People who train at home want rowing, presses, curls, flys and leg work from one machine, but have no room for a gym station and no wish to store loose weights. They need a rowing-style exercise bench on which they pull two handles against an adjustable share of their own weight. For rowing and leg work the seat rolls; for presses and curls it stays put and the back is supported. Users change all this without tools and pull with one hand or both. The handles swap for ankle and hip straps that end in a ring. A display counts strokes without mains power. The bench stands on a flat floor in a dry, heated room, and one person rolls it aside.

The maker is a fitness-equipment factory with press, tube, machining, welding, coating, moulding, woodworking and sewing shops. Regular suppliers offer castings, forgings, extrusions, sintered and turned parts, springs, electronics and standard hardware.

| Need | Target or limit |
|---|---|
| Yearly volume | 20,000 |
| User | up to 113 kg; 1.5 times the load without yield |
| Rated loads, same margin | 445 N at each handle; 700 N on the foot rest; 500 N lengthwise on a fixed hand hold |
| Pull of both hands, 113 kg user, through the stroke | lightest 200 N or less; heaviest 650 N or more |
| Resistance steps | 8 or more |
| Travel of each handle, both pulled together | 800 mm or more |
| Seat travel | 700 mm or more |
| Pull positions on each side | 4 or more |
| Floor space in use | 1600 × 1800 mm |
| Mass | 60 kg or less |
| Force to release any lock | 40 N or less |
| Counter | household cells |
| Cost ex works | 150 euros |

# The design

**1. Lift the user instead of dragging the seat uphill**

A 113 kg user weighs 1109 N. The obvious bench draws a rolling seat up a slope. With the rope pulling the seat directly, 650 N needs a slope of asin(650/1109) = 36°, so a 1.25 m rail would rise 0.73 m, and the seat could never be locked for presses. I hinge the rail at its low front end instead, leave it at 10°, and let the pull jack up rail and user together. The seat is then free to roll or lock.

The jack is a leg hung from a pivot 672 mm behind the hinge. Wheels at its front end stand on a track in the base, and the rope draws its rear end up towards the rail. The leg rocks, the wheels press down and the pivot rises.

**2. Change the lever, not the load**

Changing the number of rope strands gives coarse steps and means re-reeving. A telescopic leg gives fine steps with one pin: 11 holes at 25.4 mm put the wheels 129 to 383 mm ahead of the pivot.

I take the user's centre 650 mm behind the hinge, and about 37 kg of moving bench at 634 mm.

- Wheel load, heaviest: (1109 × 650 + 363 × 634) / (671.6 − 383.4) = 3.30 kN.
- Pull of both hands: 2 × 3300 × 383 / (8 × 429) = 740 N, where 429 mm is the rope's lever about the pivot.
- The same sum at the lightest setting gives 130 N.

**3. Eight strands for a full arm's reach**

Over the leg's 30° swing the two pulley banks close by 229 mm. Four lower pulleys make eight strands, so each handle travels 4 × 229.3 = 917 mm. Three would give 688 mm, which is too little. One rope runs from handle to handle, so both hands share the load. A rubber ball at each end stops against its arm's tip, so an unused end becomes an anchor. A welded bar on the rail ends the stroke; a rubber bumper under the leg takes the return.

**4. Strong steel only where the lever needs it**

The cost aim decides the materials: S235 tube for most of the frame, S355 where the sums ask for it. Only extension, leg and rail are dearer S700MC tube, of 700 MPa yield. In S355 their main sections would keep about 1.7 with a seated user, but only about 1.4 with the weight far back on the backrest.

- The extension is 38.1 mm square with a 4.8 mm wall. Its moment is 3300 N × 364 mm = 1200 N·m, which gives about 205 MPa. S235 would not keep 1.5.
- The leg is 47.6 mm square with a 4.2 mm wall. The roof of its mouth is relieved at 3°, so that the extension bears under the pivot's clevis and not on the free lip.
- The rail is 50.8 mm square with a 3 mm wall. The upper bank pulls 2.9 kN at 427 mm behind the leg post, which gives about 150 MPa without counting the side tubes.
- The base is two flat tubes with a 4.76 mm track plate welded low between them. A single centre beam would put the wheels on top of it and raise everything by nearly its height.

Thin walls elsewhere keep the mass down. Two 60 mm wheels at the rear take the weight once the front is lifted by 10°.

**5. Arms that swing and lock**

Fixed pulleys for four or more pull positions would need a wide frame and re-threading. Two arms swing on the rail and lock in five notches, 32.5° apart. At 445 N on a 683 mm lever, the pin, 41 mm from the pivot, carries 7.4 kN, or 94 MPa in shear. Hence a hardened pin and a C45 index plate with hardened teeth. The arm is flat oval S355 tube, 3.5 mm thick. At 2.1 mm its wall beside the barrel gussets would see an estimated 350 MPa at the rated pull, and 1.5 times the pull would leave a small set. The swivel at its tip follows the rope.

One barrel, pin and spring serve both arms and the seat, which saves tooling. The spring has 1.7 N/mm: 10 N at rest, 27 N with the pin drawn 10 mm.

**6. A seat that rolls or stays, and a back that lifts off**

Four flanged acetal wheels run on the rail's side tubes. Two small ones underneath, 0.5 mm clear, stop the seat from tipping. Travel between the rubber stops is 809 mm. The pin finds ten holes; its grip, pulled and turned a quarter, parks it.

The backrest would block that travel, so it comes off. Two hooks reach under the handlebar and a peg drops through the rail. Tip up the front, draw it forward, and it is free. Bolts would need tools.

**7. Keeping fingers out and counting strokes**

Two ABS shields close round the pulley banks. Their floor stays open under the lower bank, which sinks there to take up slack rope. That opening, and the gap that closes between rail and base, have no guard yet; one must be drawn. A magnet on the leg closes a reed switch each time the leg comes to rest. Two AA cells feed the counter with the 3 V that its display takes; three would give 4.5 V. There is no battery door: two screws release the console, which saves a part and costs the user a screwdriver.

**8. Making 20,000 a year**

- Tubes: sawn, coped and drilled in jigs.
- Brackets, fork, swivels: pierced and bent in dies; one thickness each, holes clear of bends.
- Frames: MIG welded in jigs and powder coated; torch room, and 0.5 mm play in forks for the coating. The weld from arm to clevis runs all round and is inspected.
- Pins and seat axles: cold headed; plain steps, no undercuts.
- Arm bushes, pulley spacers and hinge cover spacers: sintered; no undercuts.
- Pulleys: PA6 moulded round their ball bearings.
- Shields, console, backrest frame, caps, grips: injection moulded; even walls and draft.
- Bumper, stops, rope balls: compression moulded rubber.
- Rope clamps: zinc die castings.
- Pads: routed plywood, moulded foam, stretched vinyl.

Bought: fasteners, bearings, skate wheels for the leg, bronze pivot bushes, knobs, 6 mm polyester rope, snap hooks for handles and straps, reed switch, display and cells.

**9. Order of assembly**

1. Weld and coat the frames. Fit feet and transport wheels to the base.
2. Build the extension, slide it into the leg, then add lock pin, spring, gland and knob.
3. Plug each pulley column together on its spacers and bolt it into its bracket.
4. Bolt the leg to the rail. Fit stop pads and handlebar.
5. Reeve the rope through both banks before the shields close.
6. Fit the switch and its lead in the right shield, and close both shields.
7. Lower the rail over the hinge axle and screw it tight.
8. Bolt on the arms, lead the rope through them, clamp its ends and clip on the handles.
9. Set the seat on the rail, then add its wheels from the ends and from below.
10. Fit foot plate, console and backrest.

**10. Check against the brief**

- User load with 1.5 margin: **missed in places**. With the weight far back on the backrest, the main sections of extension, leg and rail keep 1.4 × 700 / 355 = 2.8. They should also bear the proof load below: 2.5 × 355 / 1.4 = 634 MPa. Such tube has rounder corners than drawn; they may use up the tenth in hand and must still be counted. Local peaks at the leg's slot, the extension's rear end and the weld behind the leg post are estimated not to keep 1.5 in S355, and what they keep in the stronger tube is not worked out. Where they or the softened steel beside welds still fall short, walls must be thickened, by a sum still to be done. Base, hinge, seat and leg wheels have no sum yet; with the weight far back the two leg wheels carry about 3.3 × 1.7 / 1.4 = 4.0 kN, so each must be rated for at least 1.5 × 4.0 / 2 = 3.0 kN.
- 445 N at each handle: **not shown yet**. The 3.5 mm wall thickens inwards and makes the arm's section 1.52 times as stiff as 2.1 mm would. Beside the barrel gussets that leaves 350 / 1.52 = 230 MPa, and 1.5 × 230 = 345 MPa is only 3% under the steel's 355, on an estimate. That stress must be worked out, and the wall thickened if it is higher. A pull of 1.5 × 445 = 668 N must show that no set is left.
- 700 N on the foot rest: **to be tested** at 1050 N, once the 3.04 mm plate's bending at its screws is worked out.
- 500 N on the handlebar: **to be tested** at 750 N; the sum is 500 × 58 / 24 / 2 = 0.6 kN on each loaded M6 screw.
- Pull: the lightest setting is **met** with the user's centre at 650 mm (130 N at the start, then less). Further back it rises, to 200 N at 1090 mm before rope friction, which is still to be measured. The heaviest is **missed**: 740 N at the start, an estimated 138 N at the end, because the levers close up as the rail rises. Only a new linkage would cure it; would the buyer take 650 N at the start alone? By the sum in section 2, even that needs the user's centre 550 mm or more behind the hinge, and for rowing the seat rolls further forward.
- Steps: **met**, 11.
- Handle travel: **met**, 917 mm.
- Seat travel: **met**, 809 mm with the backrest off.
- Pull positions: **met**, five.
- Floor space: **met**, about 1490 × 1620 mm with the arms spread and the rail raised.
- Mass: **met**, about 50 kg as drawn; the damper, the guard and any thicker walls take some of the 10 kg left.
- Lock release: **not shown** for a loaded pin. It is 27 N at most with no side load, but the arms' weight across the 10° slope presses on their pins. If that friction brings it over 40 N, the spring must be softer.
- Counter: **met** for the cells, whose 2 × 1.5 = 3 V suits the display; the switch's response is to be tried on first samples.
- Changes without tools: **met**, by pull pins, snap hooks and the lift-off backrest.
- Rolling aside: **to be tried** by one person; lifting the front takes about half the weight, 250 N.
- Cost: **not costed**, and due before release. Plain tube, shared pins and bought wheels serve it; the stronger tube and the damper below raise it.

Other weak spots: a proof load of 2.5 times the user would bend an extension and rail of S355, and leaves the stronger tube only a tenth in hand before its corners are counted. Letting go at the top of the heaviest stroke would drop the user with the rail and overload the extension. A damper between base and rail must brake that fall, and run free upwards so as not to add to the pull; its force is to be worked out, and it may slow the return. The rope clamps need a pull test, and the frame an endurance test.

The damper, the guard, the rounder corners and any thicker walls are not drawn yet. Release waits for them, for a let-go with a dummy load, for a proof load on jack and rail, for the 668 N on each arm, for the costing and the other sums and tests named above, and for the buyer's answer on the pull.

design.py (build123d, millimetres) builds the pieces and their assembly, and ends with product, the parts list, where each made piece names the folder of its shop programs. Its other words: bodies: what moves as one, the first standing still; joins: how the copies of a body hold; joints: a tree, each at 0 in the pose drawn; stops: copies that meet at the end of a range; couples: gears, screws, belts and cables; followers: pushed along until they touch; springs: their two ends; cables: drawn only; order: each copy with the way it comes from, and how far; show: about six seconds of the product at work; carries: the load of its use; yearly: how many are made in a year; spec: the ratings, loads, sizes and flows of such a product. Part 1 of 4:

FILE: design.py
"""Body-weight rope exercise bench. Pulling the rope rocks a wheeled leg, which jacks up the rail and the user."""

import math
from functools import cache

from build123d import *


INCH = 25.4
SHEET, PLATE, HEAVY, BAR = 3.04, 4.76, 6.35, 7.94  # steel gauges
SIDES = (-1, 1)  # left (near), right
FORK_PLAY = 0.5  # between two coated cheeks and what goes into them; the bolt draws it up

# Tubes: width, height, wall, corner radius. Walls
BASE_TUBE = (0.625 * INCH, 2 * INCH, 2.1, 3)
POST_TUBE = (2.25 * INCH, 2 * INCH, 1.9, 3)
RAIL_TUBE = (2 * INCH, 2 * INCH, 3, 4)
SIDE_TUBE = (INCH, 0.75 * INCH, 1.6, 2.5)
LEG_POST_TUBE = (1.25 * INCH, 1.5 * INCH, 2.1, 3)
LEG_TUBE = (1.875 * INCH, 1.875 * INCH, 4.2, 5.5)
EXTENSION_TUBE = (1.5 * INCH, 1.5 * INCH, 4.8, 6)
ARM_TUBE = (2.5 * INCH, 1.5 * INCH, 3.5, 14)
STUB_TUBE = (2 * INCH, INCH, 1.9, 3)

# Base: x from the front stabilizer's axis
STAB_D, STAB_WALL, STAB_Z = 2.375 * INCH, 1.6, 37
STAB_SPAN, FRONT_STAB_L, REAR_STAB_L = 1256, 400, 500
STAB_BOLT_Y, STAB_SQUARE = 77, 11  # DIN 603 M10 neck
STAB_SPACER = (0.75 * INCH, 1.6, 19.5)  # diameter, wall, its hole under the saddle
SADDLE_L, SADDLE_ARC, SADDLE_CORNER, SADDLE_HOLE, SADDLE_R = 246, 160, 5, 11, STAB_D / 2 + 0.15
SADDLE_BACK = SADDLE_R + SHEET
STAB_SPACER_X = [s * math.sqrt(r**2 - STAB_SPACER[0] ** 2 / 4) for s, r in zip(SIDES, (STAB_D / 2 - STAB_WALL, SADDLE_R))]
BASE_SPLAY, BASE_END = 3.3, 22
BASE_Z = STAB_Z - BASE_TUBE[1] / 2
BASE_L = STAB_SPAN / math.cos(math.radians(BASE_SPLAY)) - BASE_TUBE[0] * math.tan(math.radians(BASE_SPLAY))
BASE_Y = POST_TUBE[0] / 2 + BASE_TUBE[0] / 2 - 1.87
TRACK_X, TRACK_Z = (270, 728), BASE_Z + PLATE
CAP_BASE, CAP_L, CAP_WALL, CAP_LEAN, CAP_PANEL = 122, 64, 3, 11, (12, 2)
CAP_SOCKET = CAP_L - (CAP_WALL + CAP_PANEL[1]) / math.cos(math.radians(CAP_LEAN)) - STAB_D / 2 * math.tan(math.radians(CAP_LEAN))
CAP_SCREW = (-STAB_D / 2 - 2.4, 30)  # sunk in the sole
TRANSPORT_Y, TRANSPORT_W, TRANSPORT_AT, TRANSPORT_D, TRANSPORT_L = 162, 44, (66, -4), 60, 100
TRANSPORT_TOP, TRANSPORT_EAR = STAB_D / 2 + 2 * SHEET, 14  # the cheeks end this far under the axle
SPACER_D, SPACER_WALL = 0.625 * INCH, 2.8

# Hinge. The rail's own axes start here: u along the rail, v square to it
SLOPE, HINGE_Z = 10, 203
HINGE_X = (SADDLE_BACK + POST_TUBE[1] / 2) / math.cos(math.radians(SLOPE)) - (HINGE_Z - STAB_Z) * math.tan(math.radians(SLOPE))
CROSS_D, CROSS_WALL, CROSS_L, POST_TOP = 2 * INCH, 1.9, 62.5, 10
CROSS_NOTCH = 5  # keys each bushing
POST_L = (HINGE_Z - BASE_Z) / math.cos(math.radians(SLOPE))
HINGE_W, AXLE_D, AXLE_THREAD, BUSHING_FLANGE, BUSHING_L, COVER_H, COVER_FLOOR = 80, 0.625 * INCH, 19, 3.4, 18, 9, 2.6
AXLE_L, COVER_SPACER = HINGE_W - 2 * PLATE - FORK_PLAY, (12.5, 8.4, COVER_FLOOR)

# Rail
RAIL_TOP = 115
RAIL_MID, RAIL_BOTTOM = RAIL_TOP - RAIL_TUBE[1] / 2, RAIL_TOP - RAIL_TUBE[1]
RAIL_W, SIDE_MID = RAIL_TUBE[0] + 2 * SIDE_TUBE[0], RAIL_TOP - SIDE_TUBE[1] / 2
RAIL_FRONT, RAIL_REAR, SIDE_REAR = -26.5, 1226.5, 1198
PAD_U, PAD_SIZE, PAD_SCREW_Y, PAD_FLOOR = (49, 1183), (25, 50, 16), 13, 6
WIRE_U, WIRE_Y, WIRE_HOLE = (-12, 1170), (RAIL_W - SIDE_TUBE[0]) / 2, 8  # the sensor's lead runs in the right side tube
TAPPING_PILOT = 3.5  # for 4.2 screws
SHIELD_NUT, PAD_NUT = (4, 6, 1, 10, 4.5, 9), (6, 9, 0.6, 13.9, 6.5, 9.9)  # blind rivet nuts: thread, hole, head's height, depth, thread's length, head
FOOT_FACE = RAIL_FRONT - HEAVY - SHEET
FOOT_W, FOOT_LOW, FOOT_CORNER, FOOT_FLAT, FOOT_R, FOOT_CURL = 360, 63, 80, 126, 110, 37
FOOT_SCREWS = [(s * y, v) for y, v in ((38, SIDE_MID), (15.5, 76)) for s in SIDES]
FOOT_HOLE, FOOT_PITCH, FOOT_FIRST, FOOT_HOLES = 8, 15, (69, 90), 7
BAR_D, BAR_WALL, BAR_L, BAR_V, STUB_TOP = 1.25 * INCH, 1.6, 358, 148, 11
BAR_U = RAIL_REAR + HEAVY + STUB_TUBE[1] / 2
STUB_SCREWS, STUB_ACCESS = [(15 * s, 12 * t) for s in SIDES for t in SIDES], 12

# Resistance leg: its own axes start at the pivot and lie level at rest
LEG_Z, PIVOT_RISE, PIVOT_X = 99, 51, 702
LEG_FRONT, LEG_REAR, LEG_MITRE, LEG_SWING = -39, 403, 10, 30
LEG_DROP, LEG_STRIP_W, LEG_STRIP_END, MOUTH_SLOPE = 3, INCH, 330, 3
SETTINGS, SETTING_PITCH, SETTING_FIRST, SETTING_DRAWN = 11, INCH, 46, 6
SLOT_W, LOCK_HOLE = 19.6, 11
LOCK_X = SETTING_FIRST + SETTING_DRAWN * SETTING_PITCH
SLEEVE_D, SLEEVE_L, SLEEVE_BORE, LEG_POST_END, CLEVIS_W, CLEVIS_R = 1.25 * INCH, 33.5, 18, 8, 50.4, 19
BUMPER_X, BUMPER_PLATE_X, BUMPER_FLOOR = -57, (-70, 4), 17
BUMPER_H = LEG_Z - LEG_TUBE[1] / 2 - BAR - TRACK_Z
WHEEL_X, WHEEL_D, WHEEL_W = -231, 100, 24
WHEEL_Z = TRACK_Z + WHEEL_D / 2 - LEG_Z
FORK_W, FORK_X, KNOB_X, KNOB_D = 59.4, (-262, -152), -207, 35
FORK_TOP = EXTENSION_TUBE[1] / 2 + SHEET
EXTENSION_X = (-173, 298)
LOCK_SLEEVE_D, LOCK_TRAVEL, GLAND_D, GLAND_IN, GLAND_NECK, GLAND_HEX = 0.875 * INCH, 7, 19, 8, 5.5, 5
GLAND_M, GLAND_PITCH, GLAND_TAP, LOCK_GUIDE, LOCK_FLOOR, LOCK_THREAD = 16, 1.5, 11, 10.3, 4, 14
MAGNET_X = 391

# Pulleys and their two banks, on M10 bolts
ROPE_D, PULLEY_W, TIP_W, HUB_W, GROOVE, LIP = 6, 14.4, 20.4, 11, 6.5, 1.5
BANK_D, ROOT_D, TIP_D = 2 * INCH, 54, 44.5
BEARING, ROOT_BEARING, WHEEL_BEARING = (15, 19.2, 28, 7), (17, 22.8, 35, 10), (15, 17.9, 24, 5)  # 6902, 6003 and 6802: bore, inner ring, outside, width
PULLEY_SPACER, END_SPACER_L = (18, 10.3, 9.2), 8.7  # outside, bore, length
SPIGOT_D, SPIGOT_L = BEARING[0] - 0.05, 3.2
PULLEY_PITCH = BEARING[3] + PULLEY_SPACER[2]
UPPER_AT, UPPER_N, LOWER_AT, LOWER_N = (1079, 18), 5, (39, 21), 4
UPPER_W, LOWER_W, SWIVEL_W = ((n - 1) * PULLEY_PITCH + BEARING[3] + FORK_PLAY + 2 * (END_SPACER_L + t) for n, t in ((UPPER_N, HEAVY), (LOWER_N, HEAVY), (1, SHEET)))
PULLEY_HOLE, KEEPER_SQUARE, KEEPER_L, KEEPER_GAP = 10.5, 0.5 * INCH, LOWER_W - 2 * HEAVY, 2
ROOT_KEEPER_D, ROOT_KEEPER_HOLE, ROOT_SPACER_D = 0.375 * INCH, 9.6, 62
STOP_U, STOP_W, STOP_MITRE = 1012, 1.25 * INCH, LEG_SWING - SLOPE

# Pull pins: the barrel's mouth is their zero. Inside
BARREL_D, BARREL_L, PIN_GUIDE, BARREL_SLOT = 0.875 * INCH, 50, 8.2, (0.1875 * INCH, 8.5)
PIN_D, PIN_NOSE, PIN_COLLAR, PIN_STEM, PIN_THREAD, PIN_TRAVEL, PIN_CHAMFER = 10, 7.5, 16, 8, 12, 10, 0.8
PIN_KEY, PIN_SOCKET = 4, 2.5  # hexagon socket in each pin's nose: across flats, depth
SPRING_D, SPRING_WIRE, SPRING_FITTED, SPRING_FREE, SPRING_COILS = 11.6, 1, 22, 28, 5
BARREL_BORES = [(PIN_GUIDE, BARREL_L), (12.5, PIN_COLLAR + SPRING_FITTED), (0.5625 * INCH, PIN_COLLAR + PIN_TRAVEL)]
GRIP_RING, GRIP_H, GRIP_AT, GRIP_LUG, GRIP_TAP = 9, 16, 38, 8, PIN_THREAD + 2

# Arms: their own axes start at the pivot bolt
ARM_AT, ARM_ANGLE, ARM_L, ARM_ROOT = (590, 78, 38), 25, 617, 39
ARM_CLEVIS_W, ARM_ROPE = 70, 22
BUSH_D, BUSH_FLANGE, BUSH_IN, CLEVIS_BORE = (28, 22.06, 17.15), 6.6, (ARM_TUBE[1] - ROOT_BEARING[3]) / 2 - 0.3, 22
ARM_AXLE_BORE, BARREL_GUSSET = 10.2, (6, 29, 6.5)
INDEX_GAP = ARM_TUBE[1] / 2 + BARREL_D / 2 - BAR / 2
INDEX_R, INDEX_NOTCHES, INDEX_DEEP, INDEX_HALF, ARM_OVER = 44, 5, 7.5, 51, 2
BARREL_X, ARM_BLOCK_L = INDEX_R + 1, RAIL_BOTTOM - ARM_AT[2] + INDEX_GAP
ARM_AXLE_L, ROOT_KEEPER_L = 2 * INDEX_GAP - FORK_PLAY, 2 * (ARM_AT[1] - KEEPER_GAP) - ROOT_D
ARM_SLOT_X, ARM_SLOT_W, ARM_SLOT_L = ARM_L - 12, 5, (28, 13)
ARM_CAP_FLANGE, ARM_CAP_L, ARM_CAP_SCREW = 3, 44, 24
STEM_D, STEM_BORE, STEM_L, STEM_Y, CLIP_T, CLIP_GROOVE = 0.75 * INCH, 11, 52, 14, 1.2, (18, 1.3)  # the circlip turns clear of the arm's wall
STEM_GRIP = ARM_CAP_FLANGE + ARM_CAP_L + 0.6
SWIVEL_X = ARM_L + ARM_CAP_FLANGE + 0.3
TIP_AT, GUARD_AT, GUARD_D, GUARD_L, GUARD_ROLLER_D = (63, 19), (93, 39), 6, 30, 22
CHEEK_FRONT, CHEEK_RISE, CHEEK_LOW = 48, 20, -15

# Rope ends and handles
BALL_D, BALL_X, CLIP_YAW, CLIP_PITCH, HANDLE_DIP, PULL_RISE = 42, 23, 6, 3, (4, 7), 20
CLAMP_SIZE, CLAMP_X, CLAMP_SCREW, CLAMP_GAP = (26, 24, 6.5), -1, 6.5, 0.8
CLAMP_RIBS, CLAMP_RIB_R, CLAMP_BITE = (-5, 2, 9), 1.5, 1
HOOK_L, HOOK_WIRE, HOOK_EYE, HOOK_WIDE, HOOK_RIVET, HOOK_TIP = 60, 6, 9, 30, 9.9, 33  # DIN 5299 C
HOOK_SMALL, HOOK_BIG = (HOOK_EYE + HOOK_WIRE) / 2, (HOOK_WIDE - HOOK_WIRE) / 2
HOOK_HIGH, LOOP_X = HOOK_L - 1.5 * HOOK_WIRE - HOOK_BIG, 19
RING_WIRE, RING_W, RING_L = 4, 25, 20
STRAP_W, STRAP_T, HANDLE_AT, HANDLE_L = 20, 1.5, (174, 70), 121

# Seat and backrest
SEAT_U, SEAT_W, PAD_T, PAD_R, PAD_EDGE = (356, 654), (348, 386), 50, 45, 8
BACK_U, BACK_V, BACK_TILT, BACK_L, BACK_W = 705, 146.5, 2, 560, (356, 298, 198)
BOARD_T, TEE_HOLE, VINYL, VINYL_LAP, STAPLES = 12, 8, 0.8, 20, 16
CARRIAGE_U, CARRIAGE_W, CARRIAGE_TOP, CARRIAGE_TAB = (362, 638), 130, 153, (36, 34, 12)
SEAT_WHEEL_U, SEAT_WHEEL_D, SMALL_WHEEL_U, SMALL_WHEEL_D = (379, 621), 29, 484, 20
SEAT_WHEEL_V, SMALL_WHEEL_V = RAIL_TOP + SEAT_WHEEL_D / 2, RAIL_TOP - SIDE_TUBE[1] - SMALL_WHEEL_D / 2 - 0.5
SEAT_WHEEL_HOLES = [*((u, SEAT_WHEEL_V) for u in SEAT_WHEEL_U), (SMALL_WHEEL_U, SMALL_WHEEL_V)]
SEAT_AXLE_D, SEAT_AXLE_L, SEAT_AXLE_COLLAR, SEAT_AXLE_HEX, SEAT_AXLE_TAP = WHEEL_BEARING[0] - 0.05, 18, (17.5, 1.5), (13, 5), 13.5
SEAT_PIN_U, SEAT_PIN_Y, SEAT_HOLES = 440, RAIL_W / 2 + 1.5, [3 * INCH * k for k in range(-3, 7)]
SEAT_BAR_U, SEAT_BAR_SIZE, SEAT_SCREW_Y = (416, 596), (38, 200), 85
LOOP_U, LOOP_V, LOOP_WIRE, LOOP_R, LOOP_LEG = 399, 122, 0.3125 * INCH, 16, 21
FRAME_X, FRAME_W, FRAME_DECK, FRAME_SKIRT, FRAME_CELLS = (28, 458), 108, 3.5, 12, (7, 3)
FRAME_HOOK_Y, FRAME_HOOK_LOW, FRAME_HOOK_LIP, FRAME_HOOK_WALL = (27, FRAME_W / 2), 122, 7, 3
FRAME_GATE = (FRAME_X[0] + 10, 0)  # a hole in the board takes the sprue's stub
PEG_D, PEG_L, PEG_CHAMFER, PEG_SEAT, PEG_HOLE, PEG_LEAN, PEG_PLATE = 0.6875 * INCH, 88, 2, 17.5, 19, 6, (2 * INCH, 95)

# Shields
SHIELD_WALL, SHIELD_TOP, SHIELD_DRAFT = 3, 72, 2
BOSS_AT, BOSS_D, BOSS_Y = (1079, -5), 158, 88
HEAD_REAR, HEAD_TOP, HEAD_Y, ACCESS_D = 1269, 121, 59, 50
NOSE_U, NOSE_Y, NOSE_RISE, LOBE_BOTTOM = 674, 62, 0.03, -336
SCOOP_END, SCOOP_R, SCOOP_DEEP = (797, 42), 80, 2.5
VENT_U, VENT_PITCH, VENTS, VENT_SIZE = 700, 12, 5, (22, 4)
SHIELD_JOINS, SHIELD_JOIN_Y = [(895, -10), (1178, -151)], 13
SHIELD_MOUNTS, SHIELD_SEAT_Y = [(696, 83), (1214, 99)], RAIL_TUBE[0] / 2 + SHIELD_NUT[2]
SHIELD_MOUNT_Y = SHIELD_SEAT_Y + SHIELD_WALL
SENSOR_AT, SENSOR_Y, SENSOR_T = (1026, -282), 44, 6
MAGNET_RELIEF, MAGNET_RELIEF_Y = (1005, LOBE_BOTTOM - 5, 1035, -260), 33
LEAD_D, GRIPPER_SIZE, GRIPPER_ROOT, GRIPPER_TIP, GRIPPER_MOUTH = 2.5, (1.8, 10), 5.5, 4, 2.4
GRIPPERS = [(1028, -210, 61, 90), (1028, -80, 64.5, 90), (1040, 35, 80.5, 45)]  # the sensor's lead in each: u, v, y, heading

# Console: its own axes start in the middle of the face. Inside
CONSOLE_AT, CONSOLE_TILT, CONSOLE_W, CONSOLE_TOP, CONSOLE_WALL, CONSOLE_SKIRT = (-2, 153), 18, 107.2, 40, 2.5, 98
CONSOLE_BACK = FOOT_FACE + SHEET + 0.2
PCB_SIZE, PCB_T, PCB_Z, PCB_Y, PCB_SCREWS = (92, 58), 1.6, -8, 3, (82, 48)
LCD_Y, LCD_LIFT, BUTTON_X, HOLDER_LIFT = 6, 2, 37, 2
LCD_PINS = [((i - 5.5) * 2.54, LCD_Y - 13.27) for i in range(12)]
BUTTON_PINS = [(s * 6.25, t * 2.5) for s in SIDES for t in SIDES]
HOLDER_SIZE, CELL_PITCH = (58, 33, 16), 15  # two AA cells, IEC LR6
TAPE_SIZE, TAPE_Y = (44, 6), 12.5
HOLDER_PINS, SENSOR_PADS = [(-26.7, 7.5), (-26.7, -7.5)], (35, -15)
SENSOR_PINS = [(SENSOR_PADS[0] + s, SENSOR_PADS[1]) for s in SIDES]  # JST PH header
PCB_CORNER, PCB_HOLE, HEADER_HOLE, LEAD_HOLE, TAB_HOLE = 2, 2.7, 0.75, 0.9, 1.3

LOW, HIGH = (Align.CENTER, Align.CENTER, Align.MIN), (Align.CENTER, Align.CENTER, Align.MAX)
CUT, KEEP = Mode.SUBTRACT, Mode.INTERSECT
X, Y, Z = Vector(1, 0, 0), Vector(0, 1, 0), Vector(0, 0, 1)


def sin(a):
    return math.sin(math.radians(a))


def cos(a):
    return math.cos(math.radians(a))


def tan(a):
    return math.tan(math.radians(a))


def at(x, y, z, way=Z, across=None):
    """A place whose z points along way."""
    return Plane((x, y, z), x_dir=across or (Y if abs(Vector(way).X) > 0.9 else X), z_dir=way).location


RAIL = Pos(HINGE_X, 0, HINGE_Z) * Rot(0, -SLOPE, 0)
LEG = Pos(PIVOT_X, 0, LEG_Z)
MOUTH = Pos(-CLEVIS_R, 0, LEG_TUBE[1] / 2 - LEG_TUBE[2]) * Rot(0, MOUTH_SLOPE, 0)  # where the relief in the leg's roof runs out
PIVOT_U, _, PIVOT_V = (RAIL.inverse() * LEG * Pos(0, 0, PIVOT_RISE)).position
STOP_L = RAIL_BOTTOM - PIVOT_V - (STOP_U - PIVOT_U) * tan(STOP_MITRE) + (PIVOT_RISE - LEG_TUBE[1] / 2) / cos(STOP_MITRE)
BACK = Pos(BACK_U, 0, BACK_V) * Rot(0, -BACK_TILT, 0)
CONSOLE = at(CONSOLE_AT[0], 0, CONSOLE_AT[1], (cos(CONSOLE_TILT), 0, sin(CONSOLE_TILT)), Y)
CONSOLE_SCREWS = [at(CONSOLE_AT[0], s * (CONSOLE_W / 2 + 0.2), SIDE_MID, s * Y) for s in SIDES]
FRAME_SEAT, FRAME_BAR = BACK.inverse() * Pos(BACK_U, 0, RAIL_TOP), (BACK.inverse() * Pos(BAR_U, 0, BAR_V)).position
FRAME_CELL = ((FRAME_X[1] - FRAME_X[0] - 1) / FRAME_CELLS[0], RAIL_W / FRAME_CELLS[1])
PEG_X, REAR_CELL_X = (sum(FRAME_X) / 2 + (k - (FRAME_CELLS[0] - 1) / 2) * FRAME_CELL[0] for k in (1, FRAME_CELLS[0] - 1))
BACK_SCREWS = [(x, s * FRAME_CELL[1]) for x in (PEG_X, REAR_CELL_X) for s in SIDES]
PEG = BACK * Pos(PEG_X, 0, -FRAME_DECK) * Rot(0, -PEG_LEAN, 0)  # it lies along its arc about the handlebar
SEAT_SCREWS = [(u - SEAT_U[0], s * SEAT_SCREW_Y) for u in SEAT_BAR_U for s in SIDES]


# Shared features


def outline(*corners):
    """A polygon; a third number rounds that corner."""
    with BuildSketch() as face:
        Polygon(*[c[:2] for c in corners], align=None)
        for x, y, radius in (c for c in corners if len(c) == 3):
            fillet(face.vertices().sort_by_distance((x, y, 0))[0], radius)
    return face.sketch


def drilled(sketch, d, *places):
    with BuildSketch() as face:
        add(sketch)
        with Locations(*places):
            Circle(d / 2, mode=CUT)
    return face.sketch


def flat(sketch, thickness, taper=0, plane=Plane.XY):
    """A sketch extruded from a plane, with draft."""
    with BuildPart() as plate:
        with BuildSketch(plane):
            add(sketch)
        extrude(amount=thickness, dir=plane.z_dir)
        if taper:
            draft([f for f in plate.faces() if abs(f.normal_at().dot(plane.z_dir)) < 0.5], plane, taper)
    return plate.part


def turned(*profile):
    """A body of revolution about z, from (radius, z) corners."""
    with BuildPart() as body:
        with BuildSketch(Plane.XZ):
            add(outline(*profile))
        revolve(axis=Axis.Z)
    return body.part

def mirrored(half):
    """The other half of a profile, on the way back."""
    return [(c[0], -c[1], *c[2:]) for c in half[::-1]]


def ring(outer, inner, start, end):
    return turned((inner / 2, start), (outer / 2, start), (outer / 2, end), (inner / 2, end))


def tube(section, start, end):
    """A length of rectangular tube along x."""
    w, h, wall, r = section
    with BuildPart() as length:
        with BuildSketch(Plane.YZ.offset(start)):
            RectangleRounded(w, h, r)
            RectangleRounded(w - 2 * wall, h - 2 * wall, r - wall, mode=CUT)
        extrude(amount=end - start)
    return length.part


def bore(d, depth, *places):
    """Cuts holes from each place down its z."""
    with Locations(*places):
        Cylinder(d / 2, depth, align=HIGH, mode=CUT)


def bend_radius(t):
    return t if t < PLATE else 1.25 * t


def channel(cheek, width, t):
    """A U of sheet: its web lies under z = 0, its cheeks hang down in the shape of an (x, z) sketch."""
    top = (Align.CENTER, Align.MAX)
    with BuildPart() as u:
        with BuildSketch(Plane.YZ):
            RectangleRounded(width, 400, bend_radius(t) + t, align=top)
            with Locations((0, -t)):
                RectangleRounded(width - 2 * t, 400, bend_radius(t), align=top, mode=CUT)
        extrude(amount=700, both=True)
        with BuildSketch(Plane.XZ):
            add(cheek)
        extrude(amount=width, both=True, mode=KEEP)
    return u.part


def band(t, *corners):
    """The edge view of a bent strip, from the corners (x, y, radius) of its middle line."""
    with BuildSketch() as strip:
        with BuildLine():
            FilletPolyline(*[c[:2] for c in corners], radius=[c[2] for c in corners[1:-1]])
        trace(line_width=t)
    return strip.sketch

# Base


def make_base_tube():
    with BuildPart() as part:
        add(tube(BASE_TUBE, BASE_END, BASE_L - BASE_END))
        bore(2 * SADDLE_BACK, 40, at(0, 20, 0, Y), at(BASE_L, 20, 0, Y))  # coped to the saddles
    return part.part


def make_saddle():
    with BuildPart() as part:
        with BuildSketch(Plane.XZ):
            with BuildLine():
                CenterArc((0, 0), SADDLE_R + SHEET / 2, -SADDLE_ARC / 2, SADDLE_ARC)
            trace(line_width=SHEET)
        extrude(amount=SADDLE_L / 2, both=True)
        fillet(part.edges().sort_by(SortBy.LENGTH)[:4], SADDLE_CORNER)
        bore(SADDLE_HOLE, 20, *[at(SADDLE_BACK + 1, s * STAB_BOLT_Y, 0, X) for s in SIDES])
    return part.part


def make_track():
    half = [BASE_Y + x * tan(BASE_SPLAY) - BASE_TUBE[0] / 2 / cos(BASE_SPLAY) for x in TRACK_X]
    return flat(outline((TRACK_X[0], -half[0], 3), (TRACK_X[1], -half[1], 3), (TRACK_X[1], half[1], 3), (TRACK_X[0], half[0], 3)), PLATE)


def make_front_post():
    with BuildPart() as part:
        add(tube(POST_TUBE, POST_TOP, POST_L + 10))
        split(bisect_by=Plane((POST_L, 0, 0), z_dir=(cos(SLOPE), 0, -sin(SLOPE))), keep=Keep.BOTTOM)
        bore(CROSS_D, 80, at(0, 40, 0, Y))
    return part.part


def make_cross_tube():
    with BuildPart() as part:
        add(ring(CROSS_D, CROSS_D - 2 * CROSS_WALL, -CROSS_L / 2, CROSS_L / 2))
        with BuildSketch(Plane.YZ), Locations((0, -CROSS_L / 2), (0, CROSS_L / 2)):
            SlotCenterToCenter(CROSS_NOTCH, CROSS_NOTCH, rotation=90)
        extrude(amount=CROSS_D, mode=CUT)
    return part.part


def stabilizer(length):
    """Its y points to the floor, its x to the saddle."""
    r = STAB_D / 2
    with BuildPart() as part:
        add(ring(STAB_D, STAB_D - 2 * STAB_WALL, -length / 2, length / 2))
        with Locations((0, 0, -STAB_BOLT_Y), (0, 0, STAB_BOLT_Y)):
            Box(2 * STAB_D, STAB_SQUARE, STAB_SQUARE, mode=CUT)
        bore(STAB_SPACER[2], r, *[at(r, 0, s * STAB_BOLT_Y, X) for s in SIDES])
        bore(TAPPING_PILOT, 5, *[at(0, r, s * (length / 2 - CAP_SOCKET + CAP_SCREW[1]), Y) for s in SIDES])
    return part.part


def make_stabilizer_spacer():
    """It keeps the carriage bolt from crushing the tube."""
    return ring(STAB_SPACER[0], STAB_SPACER[0] - 2 * STAB_SPACER[1], *STAB_SPACER_X)


def make_front_stabilizer():
    return stabilizer(FRONT_STAB_L)


def make_rear_stabilizer():
    return stabilizer(REAR_STAB_L)


def cap_arch(inset):
    """The foot's outline; y is up and the tube's axis is the origin."""
    crown, base = STAB_D / 2 + CAP_WALL + 1.5, CAP_BASE / 2
    with BuildSketch() as arch:
        with BuildLine():
            top = CenterArc((0, 0), crown, 40, 100)
            TangentArc(top @ 1, (-base, -STAB_Z), tangent=top % 1)
            TangentArc(top @ 0, (base, -STAB_Z), tangent=-(top % 0))
            Line((-base, -STAB_Z), (base, -STAB_Z))
        make_face()
        if inset:
            offset(amount=-inset)
        fillet(arch.vertices().group_by(Axis.Y)[0], max(8 - inset, 4))
    return arch.sketch


def cap_screw_hole():
    return at(0, *CAP_SCREW, -Y) * turned((0, -4), (2.25, -4), (2.25, 0), (4.3, 0), (4.8, 30), (0, 30))


def make_end_cap():
    """Along z from its open end."""
    seat, end = STAB_D / 2 - 0.04, Plane((0, 0, CAP_L), z_dir=(0, sin(CAP_LEAN), cos(CAP_LEAN)))
    floor, start = end.offset(-CAP_WALL - CAP_PANEL[1]), Plane.XY.offset(-15)
    with BuildSketch() as toes:  # pockets beside the socket
        add(cap_arch(CAP_WALL - 0.4))
        Circle(seat + CAP_WALL - 0.2, mode=CUT)
        with Locations((0, -STAB_Z), (0, STAB_Z)):
            Rectangle(20, 2 * STAB_Z, mode=CUT)
        with Locations((0, STAB_Z)):
            Rectangle(CAP_BASE, 2 * (STAB_Z - 5), mode=CUT)
        fillet(toes.vertices().filter_by(lambda v: abs(v.X) < 11 or v.Y > 4), 1.2)
    with BuildPart() as hollow:
        add(turned((0, -16), (seat + 0.65, -16), (seat - 0.2, CAP_SOCKET + 22), (0, CAP_SOCKET + 22)))
        add([flat(toe, CAP_L + 30, 0.55, start) for toe in toes.faces()])
        split(bisect_by=floor, keep=Keep.BOTTOM)
    with BuildPart() as part:
        add(flat(cap_arch(0), CAP_L + 30, 0.6, start))
        split(bisect_by=end, keep=Keep.BOTTOM)
        split(bisect_by=end.offset(-CAP_L * cos(CAP_LEAN)), keep=Keep.TOP)
        add(flat(cap_arch(CAP_PANEL[0]), 2 * CAP_L).split(end.offset(-CAP_PANEL[1])), mode=CUT)  # sunk panel
        add([hollow.part, cap_screw_hole()], mode=CUT)
    return part.part


def make_wheel_bracket():
    """The wheel stands out of its rounded cheeks, and carries from 10 degrees of tilt on."""
    x, z = TRANSPORT_AT[0], TRANSPORT_AT[1] - TRANSPORT_TOP
    low = z - TRANSPORT_EAR
    cheek = outline((0, 0), (TRANSPORT_L, 0), (TRANSPORT_L, low, 46), (0, low))
    return channel(drilled(drilled(cheek, STAB_D, (0, -TRANSPORT_TOP)), 10.5, (x, z)), TRANSPORT_W, SHEET)


def make_wheel_spacer():
    return ring(SPACER_D, SPACER_D - 2 * SPACER_WALL, SHEET - TRANSPORT_W / 2, TRANSPORT_W / 2 - SHEET)


def make_transport_wheel():
    r, hub, bore_r = TRANSPORT_D / 2, TRANSPORT_W / 2 - SHEET - 0.5, SPACER_D / 2 + 0.15
    half = [(bore_r + 0.2, hub), (bore_r + 2.8, hub), (bore_r + 3.1, 1.7, 1), (r - 3.4, 1.7, 1), (r - 3.1, 15), (r - 0.4, 15, 1)]
    return turned((bore_r, 0), *half, (r, 0), *mirrored(half))


# Front hinge


def make_hinge_bushing():
    """Pressed into the cross tube. Key and ribs"""
    seat, hub = CROSS_D / 2 - CROSS_WALL + 0.04, AXLE_D / 2 + 0.1
    with BuildPart() as part:
        add(turned((hub, BUSHING_FLANGE), (CROSS_D / 2 - 0.1, BUSHING_FLANGE), (CROSS_D / 2, 0), (seat, 0), (seat, -2.8), (seat - 0.18, -BUSHING_L), (seat - 2.7, -BUSHING_L),
                   (seat - 3, 0, 1), (hub + 3, 0, 1), (hub + 2.7, -BUSHING_L), (hub + 0.17, -BUSHING_L), (hub, 0)))
        rib = flat(outline((-1.1, 0), (-0.9, 1 - BUSHING_L), (0.9, 1 - BUSHING_L), (1.1, 0)), seat - hub - 2, plane=Plane.YZ.offset(hub + 1))
        with PolarLocations(0, 6):
            add(rib)
        with Locations((seat, 0, 0)):
            Box(3.2, CROSS_NOTCH - 0.5, CROSS_NOTCH / 2, align=HIGH)
    return part.part


def make_axle():
    """Its screws clamp the hinge bracket's cheeks onto its ends."""
    half = AXLE_L / 2
    with BuildPart() as part:
        Cylinder(AXLE_D / 2, AXLE_L)
        chamfer(part.edges().filter_by(GeomType.CIRCLE), PIN_CHAMFER)
        bore(8, AXLE_THREAD, at(0, 0, half), at(0, 0, -half, -Z))  # M8
        bore(6.8, AXLE_THREAD + 5, at(0, 0, half), at(0, 0, -half, -Z))
    return part.part


def make_hinge_cover():
    r, hole = CROSS_D / 2 - 0.5, COVER_SPACER[0] / 2 + 0.15
    return turned((hole, 0), (11, 0), (11.5, COVER_H - 3.2), (r - 2.8, 1.6), (r - 2.7, 0), (r, 0), (r - 0.1, 3, 2), (13, COVER_H, 6), (9.3, COVER_H), (9, COVER_FLOOR), (hole, COVER_FLOOR))


def make_cover_spacer():
    """It takes the screw's force past the plastic cover."""
    outer, inner, length = COVER_SPACER
    return ring(outer, inner, -length / 2, length / 2)


def make_hinge_bracket():
    r, low = CROSS_D / 2, -RAIL_BOTTOM - CROSS_D / 2
    cheek = outline((-r, 0), (42, 0), (42, -14), (r - 5, low, r - 4), (-r, low, r - 1))
    return channel(drilled(cheek, 8.4, (0, -RAIL_BOTTOM)), HINGE_W, PLATE)


# Rail


def make_rail_tube():
    top = RAIL_TUBE[1] / 2
    with BuildPart() as part:
        add(tube(RAIL_TUBE, RAIL_FRONT, RAIL_REAR))
        bore(PAD_NUT[1], 5, *[at(u, s * PAD_SCREW_Y, top) for u in PAD_U for s in SIDES])
        bore(SHIELD_NUT[1], 5, *[at(u, s * top, v - RAIL_MID, s * Y) for u, v in SHIELD_MOUNTS for s in SIDES])
        bore(PEG_HOLE, PEG_L + 10, Pos(0, 0, -RAIL_MID) * PEG)
    return part.part


def side_tube(side):
    with BuildPart() as part:
        add(tube(SIDE_TUBE, RAIL_FRONT, SIDE_REAR))
        bore(TAPPING_PILOT, 5, at(CONSOLE_AT[0], side * SIDE_TUBE[0] / 2, 0, side * Y))
    return part.part


def make_left_side_tube():
    return side_tube(-1)


def make_right_side_tube():
    with BuildPart() as part:
        add(side_tube(1))
        bore(LOCK_HOLE, 5, *[at(SEAT_PIN_U + step, SIDE_TUBE[0] / 2, 0, Y) for step in SEAT_HOLES])
        bore(WIRE_HOLE, 5, *[at(u, 0, -s * SIDE_TUBE[1] / 2, -s * Z) for s, u in zip(SIDES, WIRE_U)])
    return part.part


def make_front_plate():
    half = RAIL_W / 2
    face = outline((-half, RAIL_TOP, 3), (-half, RAIL_BOTTOM, 20), (half, RAIL_BOTTOM, 20), (half, RAIL_TOP, 3))
    return flat(drilled(face, 6, *FOOT_SCREWS), HEAVY)  # M6


def make_rear_plate():
    with BuildSketch() as face:
        RectangleRounded(*RAIL_TUBE[:2], 3)
    return flat(drilled(face.sketch, 6, *STUB_SCREWS), HEAVY)  # M6


def make_index_plate():
    """Its y points away from the rail. The arm's barrel stops on the shoulders."""
    shoulder = BARREL_X * sin(ARM_ANGLE - ARM_OVER) - BARREL_D / 2 * cos(ARM_ANGLE - ARM_OVER)
    root = RAIL_TUBE[0] / 2 - ARM_AT[1]
    with BuildSketch() as face:
        add(outline((-INDEX_HALF, root, 3), (INDEX_HALF, root, 3), (INDEX_HALF, shoulder, 2.5), (-INDEX_HALF, shoulder, 2.5)))
        Circle(INDEX_R)
        with PolarLocations(INDEX_R, INDEX_NOTCHES, ARM_ANGLE, 180 - 2 * ARM_ANGLE, endpoint=True):
            RectangleRounded(2 * INDEX_DEEP, PIN_D + 0.4, 2, mode=CUT)
        Circle(5.25, mode=CUT)
    return flat(face.sketch, BAR)


def make_arm_block():
    with BuildPart() as part:
        add(tube(POST_TUBE, 0, ARM_BLOCK_L))
        bore(ROOT_KEEPER_HOLE, POST_TUBE[1], (RAIL_BOTTOM - ARM_AT[2], 0, POST_TUBE[1] / 2))
    return part.part


def make_root_keeper():
    """Its ends shut both root pulleys' grooves where the rope leaves them"""
    with BuildPart() as part:
        Cylinder(ROOT_KEEPER_D / 2, ROOT_KEEPER_L)
    return part.part


def make_cross_plate():
    with BuildSketch() as face:
        SlotCenterToCenter(2 * ARM_AT[1], ARM_CLEVIS_W, rotation=90)
    return flat(drilled(drilled(face.sketch, 10.5, (0, -ARM_AT[1]), (0, ARM_AT[1])), 8, (0, 0)), PLATE)  # the middle hole vents the block


def make_leg_post():
    with BuildPart() as part:
        add(tube(LEG_POST_TUBE, LEG_POST_END, RAIL_BOTTOM - PIVOT_V))
        bore(SLEEVE_D, 40, at(0, 20, 0, Y))
    return part.part


def make_pivot_sleeve():
    with BuildPart() as part:
        Cylinder(SLEEVE_D / 2, SLEEVE_L)
        chamfer(part.edges().filter_by(GeomType.CIRCLE), 0.4)
        Hole(SLEEVE_BORE / 2)  # H7 for the bronze bushes
    return part.part


def make_upper_bracket():
    drop = UPPER_AT[1] - RAIL_BOTTOM
    return channel(drilled(outline((-28, 0), (28, 0), (28, drop - 20, 19), (-28, drop - 20, 19)), PULLEY_HOLE, (0, drop)), UPPER_W, HEAVY)


def make_bank_keeper():
    """It lies across a bank's rims, so that slack rope stays in its grooves"""
    with BuildPart() as part:
        Box(KEEPER_SQUARE, KEEPER_L, KEEPER_SQUARE)
    return part.part


def make_stop_bar():
    """The leg's top meets its mitred end at the full stroke"""
    with BuildPart() as part:
        Box(STOP_W, BAR, STOP_L + 10, align=HIGH)
        split(bisect_by=Plane((0, 0, -STOP_L), z_dir=(-sin(STOP_MITRE), 0, cos(STOP_MITRE))))
    return part.part


def make_stop_pad():
    with BuildPart() as part:
        with BuildSketch():
            RectangleRounded(*PAD_SIZE[:2], 3)
        extrude(amount=PAD_SIZE[2], taper=1)
        with Locations(*[(0, s * PAD_SCREW_Y, PAD_SIZE[2]) for s in SIDES]):
            CounterBoreHole(3.2, 5.6, PAD_SIZE[2] - PAD_FLOOR)
    return part.part


def make_foot_plate():
    """The foot's side is x = 0; the top curls forward over the toes."""
    half, mid = FOOT_W / 2, FOOT_R + SHEET / 2

    def row(y, height):
        turn = math.degrees(max(height - FOOT_FLAT, 0) / mid)
        return Pos(-FOOT_R, y, min(height, FOOT_FLAT)) * Rot(0, -turn, 0) * at(mid + SHEET, 0, 0, X)

    with BuildSketch() as front:
        with BuildLine():
            ThreePointArc((-half, FOOT_CORNER), (0, FOOT_LOW), (half, FOOT_CORNER))
            Polyline((half, FOOT_CORNER), (half, 220), (-half, 220), (-half, FOOT_CORNER))
        make_face()
        fillet(front.vertices().group_by(Axis.Y)[0], 6)
    with BuildSketch() as corner:
        Rectangle(14, 14, align=Align.MIN)
        Circle(10, mode=CUT)
    with BuildPart() as part:
        with BuildSketch(Plane.XZ):
            with BuildLine():
                up = Line((SHEET / 2, FOOT_LOW - 1), (SHEET / 2, FOOT_FLAT))
                JernArc(up @ 1, up % 1, mid, FOOT_CURL)
            trace(line_width=SHEET)
        extrude(amount=half + 1, both=True)
        add(flat(front.sketch, 60, plane=Plane.YZ.offset(-50)), mode=KEEP)
        rounding = row(half - 10, FOOT_FLAT + mid * math.radians(FOOT_CURL) - 10) * flat(corner.sketch, -10)
        add([rounding, rounding.mirror(Plane.XZ)], mode=CUT)
        steps = [k * FOOT_PITCH for k in range(FOOT_HOLES)]
        bore(FOOT_HOLE, 2 * SHEET, *[row(s * (FOOT_FIRST[0] + a), FOOT_FIRST[1] + b) for s in SIDES for a in steps for b in steps])
        bore(6.6, 2 * SHEET, *[row(y, v) for y, v in FOOT_SCREWS])
    return part.part


def make_handlebar():
    return ring(BAR_D, BAR_D - 2 * BAR_WALL, -BAR_L / 2, BAR_L / 2)


def make_handlebar_stub():
    down, face = BAR_V - RAIL_MID, STUB_TUBE[1] / 2
    with BuildPart() as part:
        add(tube(STUB_TUBE, STUB_TOP, BAR_V - RAIL_BOTTOM))
        bore(BAR_D, 80, at(0, 40, 0, Y))
        bore(6.6, 2 * face, *[at(down + v, y, face) for y, v in STUB_SCREWS])
        bore(STUB_ACCESS, 5, *[at(down + v, y, face) for y, v in STUB_SCREWS])  # the heads pass, and bear on the far wall
        bore(TAPPING_PILOT, 5, at(down, 0, face))
    return part.part


# Resistance leg


def make_leg_tube():
    """The roof of its mouth is relieved, so that the extension bears under the clevis and leaves the lip free"""
    half, span = LEG_TUBE[0] / 2, (SETTINGS - 1) * SETTING_PITCH
    with BuildPart() as part:
        add(tube(LEG_TUBE, LEG_FRONT - 10, LEG_REAR))
        split(bisect_by=Plane((LEG_FRONT, 0, 0), z_dir=(cos(LEG_MITRE), 0, sin(LEG_MITRE))))
        bore(LOCK_HOLE, 6, *[at(SETTING_FIRST + k * SETTING_PITCH, half, 0, Y) for k in range(SETTINGS)])
        with BuildSketch(Plane.XZ.offset(half)):
            with Locations((SETTING_FIRST + span / 2, 0)):
                SlotCenterToCenter(span, SLOT_W)
        extrude(amount=-6, mode=CUT)
        with BuildSketch(Plane(MOUTH * at(1, 0, 0, -X))):
            RectangleRounded(*EXTENSION_TUBE[:2], EXTENSION_TUBE[3], align=(Align.CENTER, Align.MIN))
        extrude(amount=-LEG_FRONT, mode=CUT)
    return part.part


def make_leg_strip():
    """Welded under the leg, it backs the wall that the extension's end presses on, and bridges the slot"""
    with BuildPart() as part:
        Box(LEG_STRIP_END - BUMPER_PLATE_X[1], LEG_STRIP_W, BAR, align=(Align.MIN, Align.CENTER, Align.MAX))
    return part.part


def make_leg_clevis():
    rise = PIVOT_RISE - LEG_TUBE[1] / 2
    cheek = outline((-CLEVIS_R, 0), (CLEVIS_R, 0), (CLEVIS_R, -rise - 17, CLEVIS_R - 1), (-CLEVIS_R, -rise - 17, CLEVIS_R - 1))
    return channel(drilled(cheek, 12.2, (0, -rise)), CLEVIS_W, PLATE)

def make_bumper_plate():
    with BuildPart() as part:
        with Locations((BUMPER_PLATE_X[0], 0, 0)):
            Box(BUMPER_PLATE_X[1] - BUMPER_PLATE_X[0], LEG_TUBE[0], BAR, align=(Align.MIN, Align.CENTER, Align.MAX))
        bore(8, BAR, (BUMPER_X, 0, 0))  # M8
    return part.part


def make_bumper():
    with BuildPart() as part:
        with BuildSketch():
            RectangleRounded(28, 40, 4.5)
        extrude(amount=BUMPER_H, taper=3)
        with Locations((0, 0, BUMPER_H)):
            CounterBoreHole(4.25, 7.5, BUMPER_H - BUMPER_FLOOR)
    return part.part


def make_lower_bracket():
    """Its x is up, its cheeks point to the rear."""
    (reach, up), low = LOWER_AT, -LEG_TUBE[1] / 2
    cheek = outline((low, 0), (up + 19, 0), (up + 19, -reach - 19, 18), (low, -reach - 19, 10))
    return channel(drilled(cheek, PULLEY_HOLE, (up, -reach)), LOWER_W, HEAVY)

def make_extension_tube():
    with BuildPart() as part:
        add(tube(EXTENSION_TUBE, *EXTENSION_X))
        bore(LOCK_SLEEVE_D, 40, at(LOCK_X, 20, 0, Y))
    return part.part


def make_fork():
    front, rear = FORK_X
    cheek = outline((front, 0), (rear, 0), (rear, -7), (rear + 10, -60, 6), (rear - 27, -60, 4), (rear - 38, -80, 6), (front + 13, -80, 12), (front, -7))
    with BuildPart() as part:
        add(channel(drilled(cheek, 8.2, (WHEEL_X, WHEEL_Z - FORK_TOP)), FORK_W, SHEET))
        bore(8.5, SHEET, (KNOB_X, 0, 0))
    return part.part


def make_fork_plate():
    with BuildSketch() as face:
        with Locations((0, -3)):
            RectangleRounded(FORK_W - 2 * SHEET, EXTENSION_TUBE[1] + 6, 3.5)
    return flat(face.sketch, HEAVY)


def make_lock_sleeve():
    """z runs from the extension's middle towards the knob. Its welds are ground flush; it is tapped for the gland"""
    half = EXTENSION_TUBE[0] / 2
    with BuildPart() as part:
        Cylinder(LOCK_SLEEVE_D / 2, 2 * half)
        Hole(LOCK_GUIDE / 2)
        bore(GLAND_M - GLAND_PITCH, 2 * half - LOCK_FLOOR, (0, 0, half))
        bore(GLAND_M, GLAND_TAP, (0, 0, half))
    return part.part


def make_gland():
    with BuildPart() as part:
        Cylinder(GLAND_M / 2, GLAND_IN, align=HIGH)
        Cylinder(GLAND_D / 2, GLAND_NECK, align=LOW)
        with BuildSketch(Plane.XY.offset(GLAND_NECK)):
            RegularPolygon(GLAND_D / 2, 6, major_radius=False)
        extrude(amount=GLAND_HEX)
        Hole(PIN_GUIDE / 2)
    return part.part


LOCK_SPRING = EXTENSION_TUBE[0] / 2 - GLAND_IN - SPRING_FITTED
LOCK_KNOB = EXTENSION_TUBE[0] / 2 + GLAND_NECK + GLAND_HEX + 0.5
LOCK_PIN = [(PIN_D, -25), (14.2, LOCK_FLOOR - EXTENSION_TUBE[0] / 2), (9, LOCK_SPRING), (PIN_STEM, LOCK_SPRING + SPRING_FITTED - LOCK_TRAVEL), (0, LOCK_KNOB + LOCK_THREAD)]
PULL_PIN = [(PIN_D, -PIN_NOSE), (14, 0), (PIN_STEM, PIN_COLLAR), (6, BARREL_L), (0, BARREL_L + PIN_THREAD)]


def pin(steps):
    """From (diameter, where it starts). A key in its chamfered nose holds it while the grip or knob is screwed on."""
    corners = [c for (d, z), (_, end) in zip(steps, steps[1:]) for c in ((d / 2, z), (d / 2, end))]
    (r, z), tail = corners[0], steps[-1][1]
    return socketed(turned((0, z), (r - PIN_CHAMFER, z), (r, z + PIN_CHAMFER), *corners[1:], (0, tail)), z + PIN_SOCKET, PIN_KEY, PIN_SOCKET)


def make_lock_pin():
    return pin(LOCK_PIN)


# Pulleys


def pulley(d, bearing, width=PULLEY_W):
    """Moulded over its bearing, which two lips hold. A thick one is cored out from both sides"""
    r, root, seat, side = d / 2, d / 2 - GROOVE, bearing[2] / 2, bearing[3] / 2
    face = max(side + LIP, HUB_W / 2)
    cored = [(seat + 1.5, face), (seat + 1.7, 2), (root - 1.7, 2), (root - 1.5, face)] if root - seat > 4 else []
    half = [(seat, side), (seat - LIP, side), (seat - LIP, face), *cored, (root + 0.5, face), (r - 2.4, width / 2), (r - 0.1, width / 2), (r, width / 2 - 2.2), (root, 2.6, 2.8)]
    return turned(*half, *mirrored(half))


def make_bank_pulley():
    return pulley(BANK_D, BEARING)


def make_root_pulley():
    return pulley(ROOT_D, ROOT_BEARING)


def make_tip_pulley():
    return pulley(TIP_D, BEARING, TIP_W)


def spigoted(length, spigots):
    """Spigots seat in the bearings and keep a column together until its bolt clamps it"""
    outer, inner, _ = PULLEY_SPACER
    with BuildPart() as part:
        Cylinder(outer / 2, length, align=LOW)
        with Locations((0, 0, -SPIGOT_L)):
            Cylinder(SPIGOT_D / 2, length + spigots * SPIGOT_L, align=LOW)
        Hole(inner / 2)
    return part.part


def make_pulley_spacer():
    return spigoted(PULLEY_SPACER[2], 2)


def make_end_spacer():
    return spigoted(END_SPACER_L, 1)


def make_root_spacer():
    """A dish on each bush fills the clevis beside the root pulley, and leads slack rope back into the groove"""
    r, hub, low, high = ROOT_SPACER_D / 2, BUSH_D[1] / 2 + 0.15, PULLEY_W / 2 + 0.8, ARM_TUBE[1] / 2 - SHEET - 0.2
    return turned((hub + 0.1, low), (r - 0.15, low, 0.8), (r, high), (r - 1.9, high), (r - 2.1, low + 2, 0.5), (hub + 2.1, low + 2, 0.5), (hub + 1.9, high), (hub, high))


# Pull pins


def make_barrel():
    with BuildPart() as part:
        Cylinder(BARREL_D / 2, BARREL_L, align=LOW)
        for d, depth in BARREL_BORES:
            bore(d, depth, at(0, 0, 0, -Z))
        with Locations((0, 0, BARREL_L)):
            Box(2 * BARREL_D, *BARREL_SLOT, align=HIGH, mode=CUT)  # takes the seat grip's lugs; turned out of it, the pin stays parked
    return part.part


def make_pull_pin():
    return pin(PULL_PIN)


def make_pin_spring():
    return ring(SPRING_D, SPRING_D - 2 * SPRING_WIRE, 0, SPRING_FITTED)


def grip_ring(across, section):
    with BuildSketch() as eye:
        with Locations((GRIP_AT, 0)):
            if across > 46:
                SlotOverall(across - GRIP_RING, 46 - GRIP_RING, rotation=90)
            else:
                Circle((across - GRIP_RING) / 2)
    path = eye.sketch.wire()
    with BuildPart() as swept:
        with BuildSketch(Plane(path @ 0, x_dir=(path % 0).cross(Z), z_dir=-(path % 0))):
            add(section)
        sweep(path=path)
    return swept.part


GRIP_GROOVE = outline((-2.1, -GRIP_H), (2.1, -GRIP_H), (1.7, GRIP_H / 2 - 2.6, 1), (-1.7, GRIP_H / 2 - 2.6, 1))


def grip(across):
    """A finger ring, hollow from below, whose neck screws onto the pin along x."""
    w, h = GRIP_RING / 2, GRIP_H / 2
    with BuildPart() as part:
        add(grip_ring(across, outline((-w, 0), (0.25 - w, -h), (w - 0.25, -h), (w, 0), (w - 0.25, h, 2), (0.25 - w, h, 2))))
        add(grip_ring(across, GRIP_GROOVE), mode=CUT)
        add(at(0, 0, 0, X) * turned((0, 0), (10, 0), (10, 3), (6.2, 4.5), (6.2, 17.2), (0, 17.2)))
        bore(6, GRIP_TAP, at(0, 0, 0, -X))  # M6
        bore(5, GRIP_TAP + 2, at(0, 0, 0, -X))
    return part.part


def make_arm_grip():
    return grip(62)


def make_seat_grip():
    with BuildPart() as part:
        add(grip(45))
        with BuildSketch(Plane.YZ), Locations((-7.2, 0), (7.2, 0)):
            Rectangle(5, BARREL_SLOT[0] - 0.5)
        extrude(amount=-GRIP_LUG, taper=1)
    return part.part


# Arms


def make_arm_tube():
    w, h = ARM_TUBE[0] / 2, ARM_TUBE[1] / 2
    with BuildPart() as part:
        add(tube(ARM_TUBE, ARM_ROOT, ARM_L))
        for place, length in ((at(ARM_SLOT_X, 0, h), ARM_SLOT_L[0]), *((at(ARM_SLOT_X, s * w, 0, s * Y), ARM_SLOT_L[1]) for s in SIDES)):
            with BuildSketch(Plane(place)):
                SlotOverall(length, ARM_SLOT_W, rotation=90)
            extrude(amount=-4, mode=CUT)
        bore(4.5, 4, at(ARM_L - ARM_CAP_SCREW, 0, -h, -Z))
    return part.part


def make_arm_clevis():
    r = ARM_CLEVIS_W / 2
    with BuildSketch() as ear:
        Rectangle(2 * r, ARM_ROOT, align=(Align.CENTER, Align.MAX))
        with Locations((0, -ARM_ROOT)):
            Circle(r)
            Circle(CLEVIS_BORE / 2, mode=CUT)
    with BuildPart() as part:
        add(channel(ear.sketch, ARM_TUBE[1], SHEET))
        bore(11, SHEET, (ARM_ROPE, 0, 0))
    return part.part


def make_barrel_gusset():
    """One on each side of the barrel's mouth leads the pin's force into the arm. Its x runs across the arm, its y up."""
    inner, outer, high = BARREL_GUSSET
    w, h, _, r = ARM_TUBE
    with BuildSketch() as face:
        add(outline((inner, 0), (outer - 2, 0), (outer - 2, h / 2 - 4), (outer, h / 2 - 4), (outer, h / 2 + high, 4), (inner, h / 2 + high)))
        RectangleRounded(w, h, r, mode=CUT)
        with Locations((0, (h + BARREL_D) / 2)):
            Circle(BARREL_D / 2, mode=CUT)
    return flat(face.sketch, PLATE)


def make_arm_axle():
    """Clamped between index plate and cross plate, it takes the arm's moment off the bolt."""
    return ring(ROOT_BEARING[0], ARM_AXLE_BORE, -ARM_AXLE_L / 2, ARM_AXLE_L / 2)


def make_arm_bush():
    with BuildPart() as part:
        Cylinder(BUSH_D[0] / 2, BUSH_FLANGE, align=LOW)
        Cylinder(BUSH_D[1] / 2, BUSH_IN, align=HIGH)
        Hole(BUSH_D[2] / 2)
    return part.part


def arm_cap_bore():
    r = STEM_D / 2 + 0.15
    return at(ARM_CAP_FLANGE, STEM_Y, 0, X) * turned((0, 30), (r + 3.5, 30), (r + 3, 0), (r + 0.4, -2.6), (r, -STEM_GRIP), (0, -STEM_GRIP))


def make_arm_cap():
    """x = 0 lies on the arm's end. A sleeve for the swivel, on three ribs that fill the tube"""
    w, h, wall, r = ARM_TUBE
    fit, pilot = wall + 0.25, TAPPING_PILOT / 2

    def rib(x, inset):
        half = ARM_CAP_FLANGE / 2
        with BuildPart() as plate:
            with BuildSketch(Plane.XZ), Locations((x, 0)):
                Polygon((-half, 0), (0.2 - half, -h / 2), (half - 0.2, -h / 2), (half, 0), (half - 0.2, h / 2), (0.2 - half, h / 2), align=None)
            extrude(amount=w, both=True)
            with BuildSketch(Plane.YZ.offset(x)):
                RectangleRounded(w - 2 * inset, h - 2 * inset, r - inset)
            extrude(amount=2 * half, both=True, mode=KEEP)
        return plate.part

    plates = [rib(ARM_CAP_FLANGE / 2, 0), *[rib(-x, fit) for x in (ARM_L - ARM_SLOT_X, ARM_CAP_SCREW, ARM_CAP_L - ARM_CAP_FLANGE / 2)]]
    with BuildPart() as part:
        add(plates)
        with BuildSketch(), Locations((1, 0)):
            Rectangle(ARM_CAP_L, w - 2 * fit, align=(Align.MAX, Align.CENTER))
        extrude(amount=1.5, both=True)
        with Locations(at(1, STEM_Y, 0, X)):
            Cylinder(STEM_D / 2 + 3, ARM_CAP_L, align=HIGH)
        with BuildSketch(), Locations((-ARM_CAP_SCREW, 0)):
            Circle(4.6)
        extrude(amount=h / 2 - fit, both=True, taper=0.6)
        add(Pos(-ARM_CAP_SCREW, 0) * turned((0, -h / 2), (pilot + 0.1, -h / 2), (pilot - 0.1, 0), (pilot + 0.1, h / 2), (0, h / 2)), mode=CUT)
        add(arm_cap_bore(), mode=CUT)
    return part.part
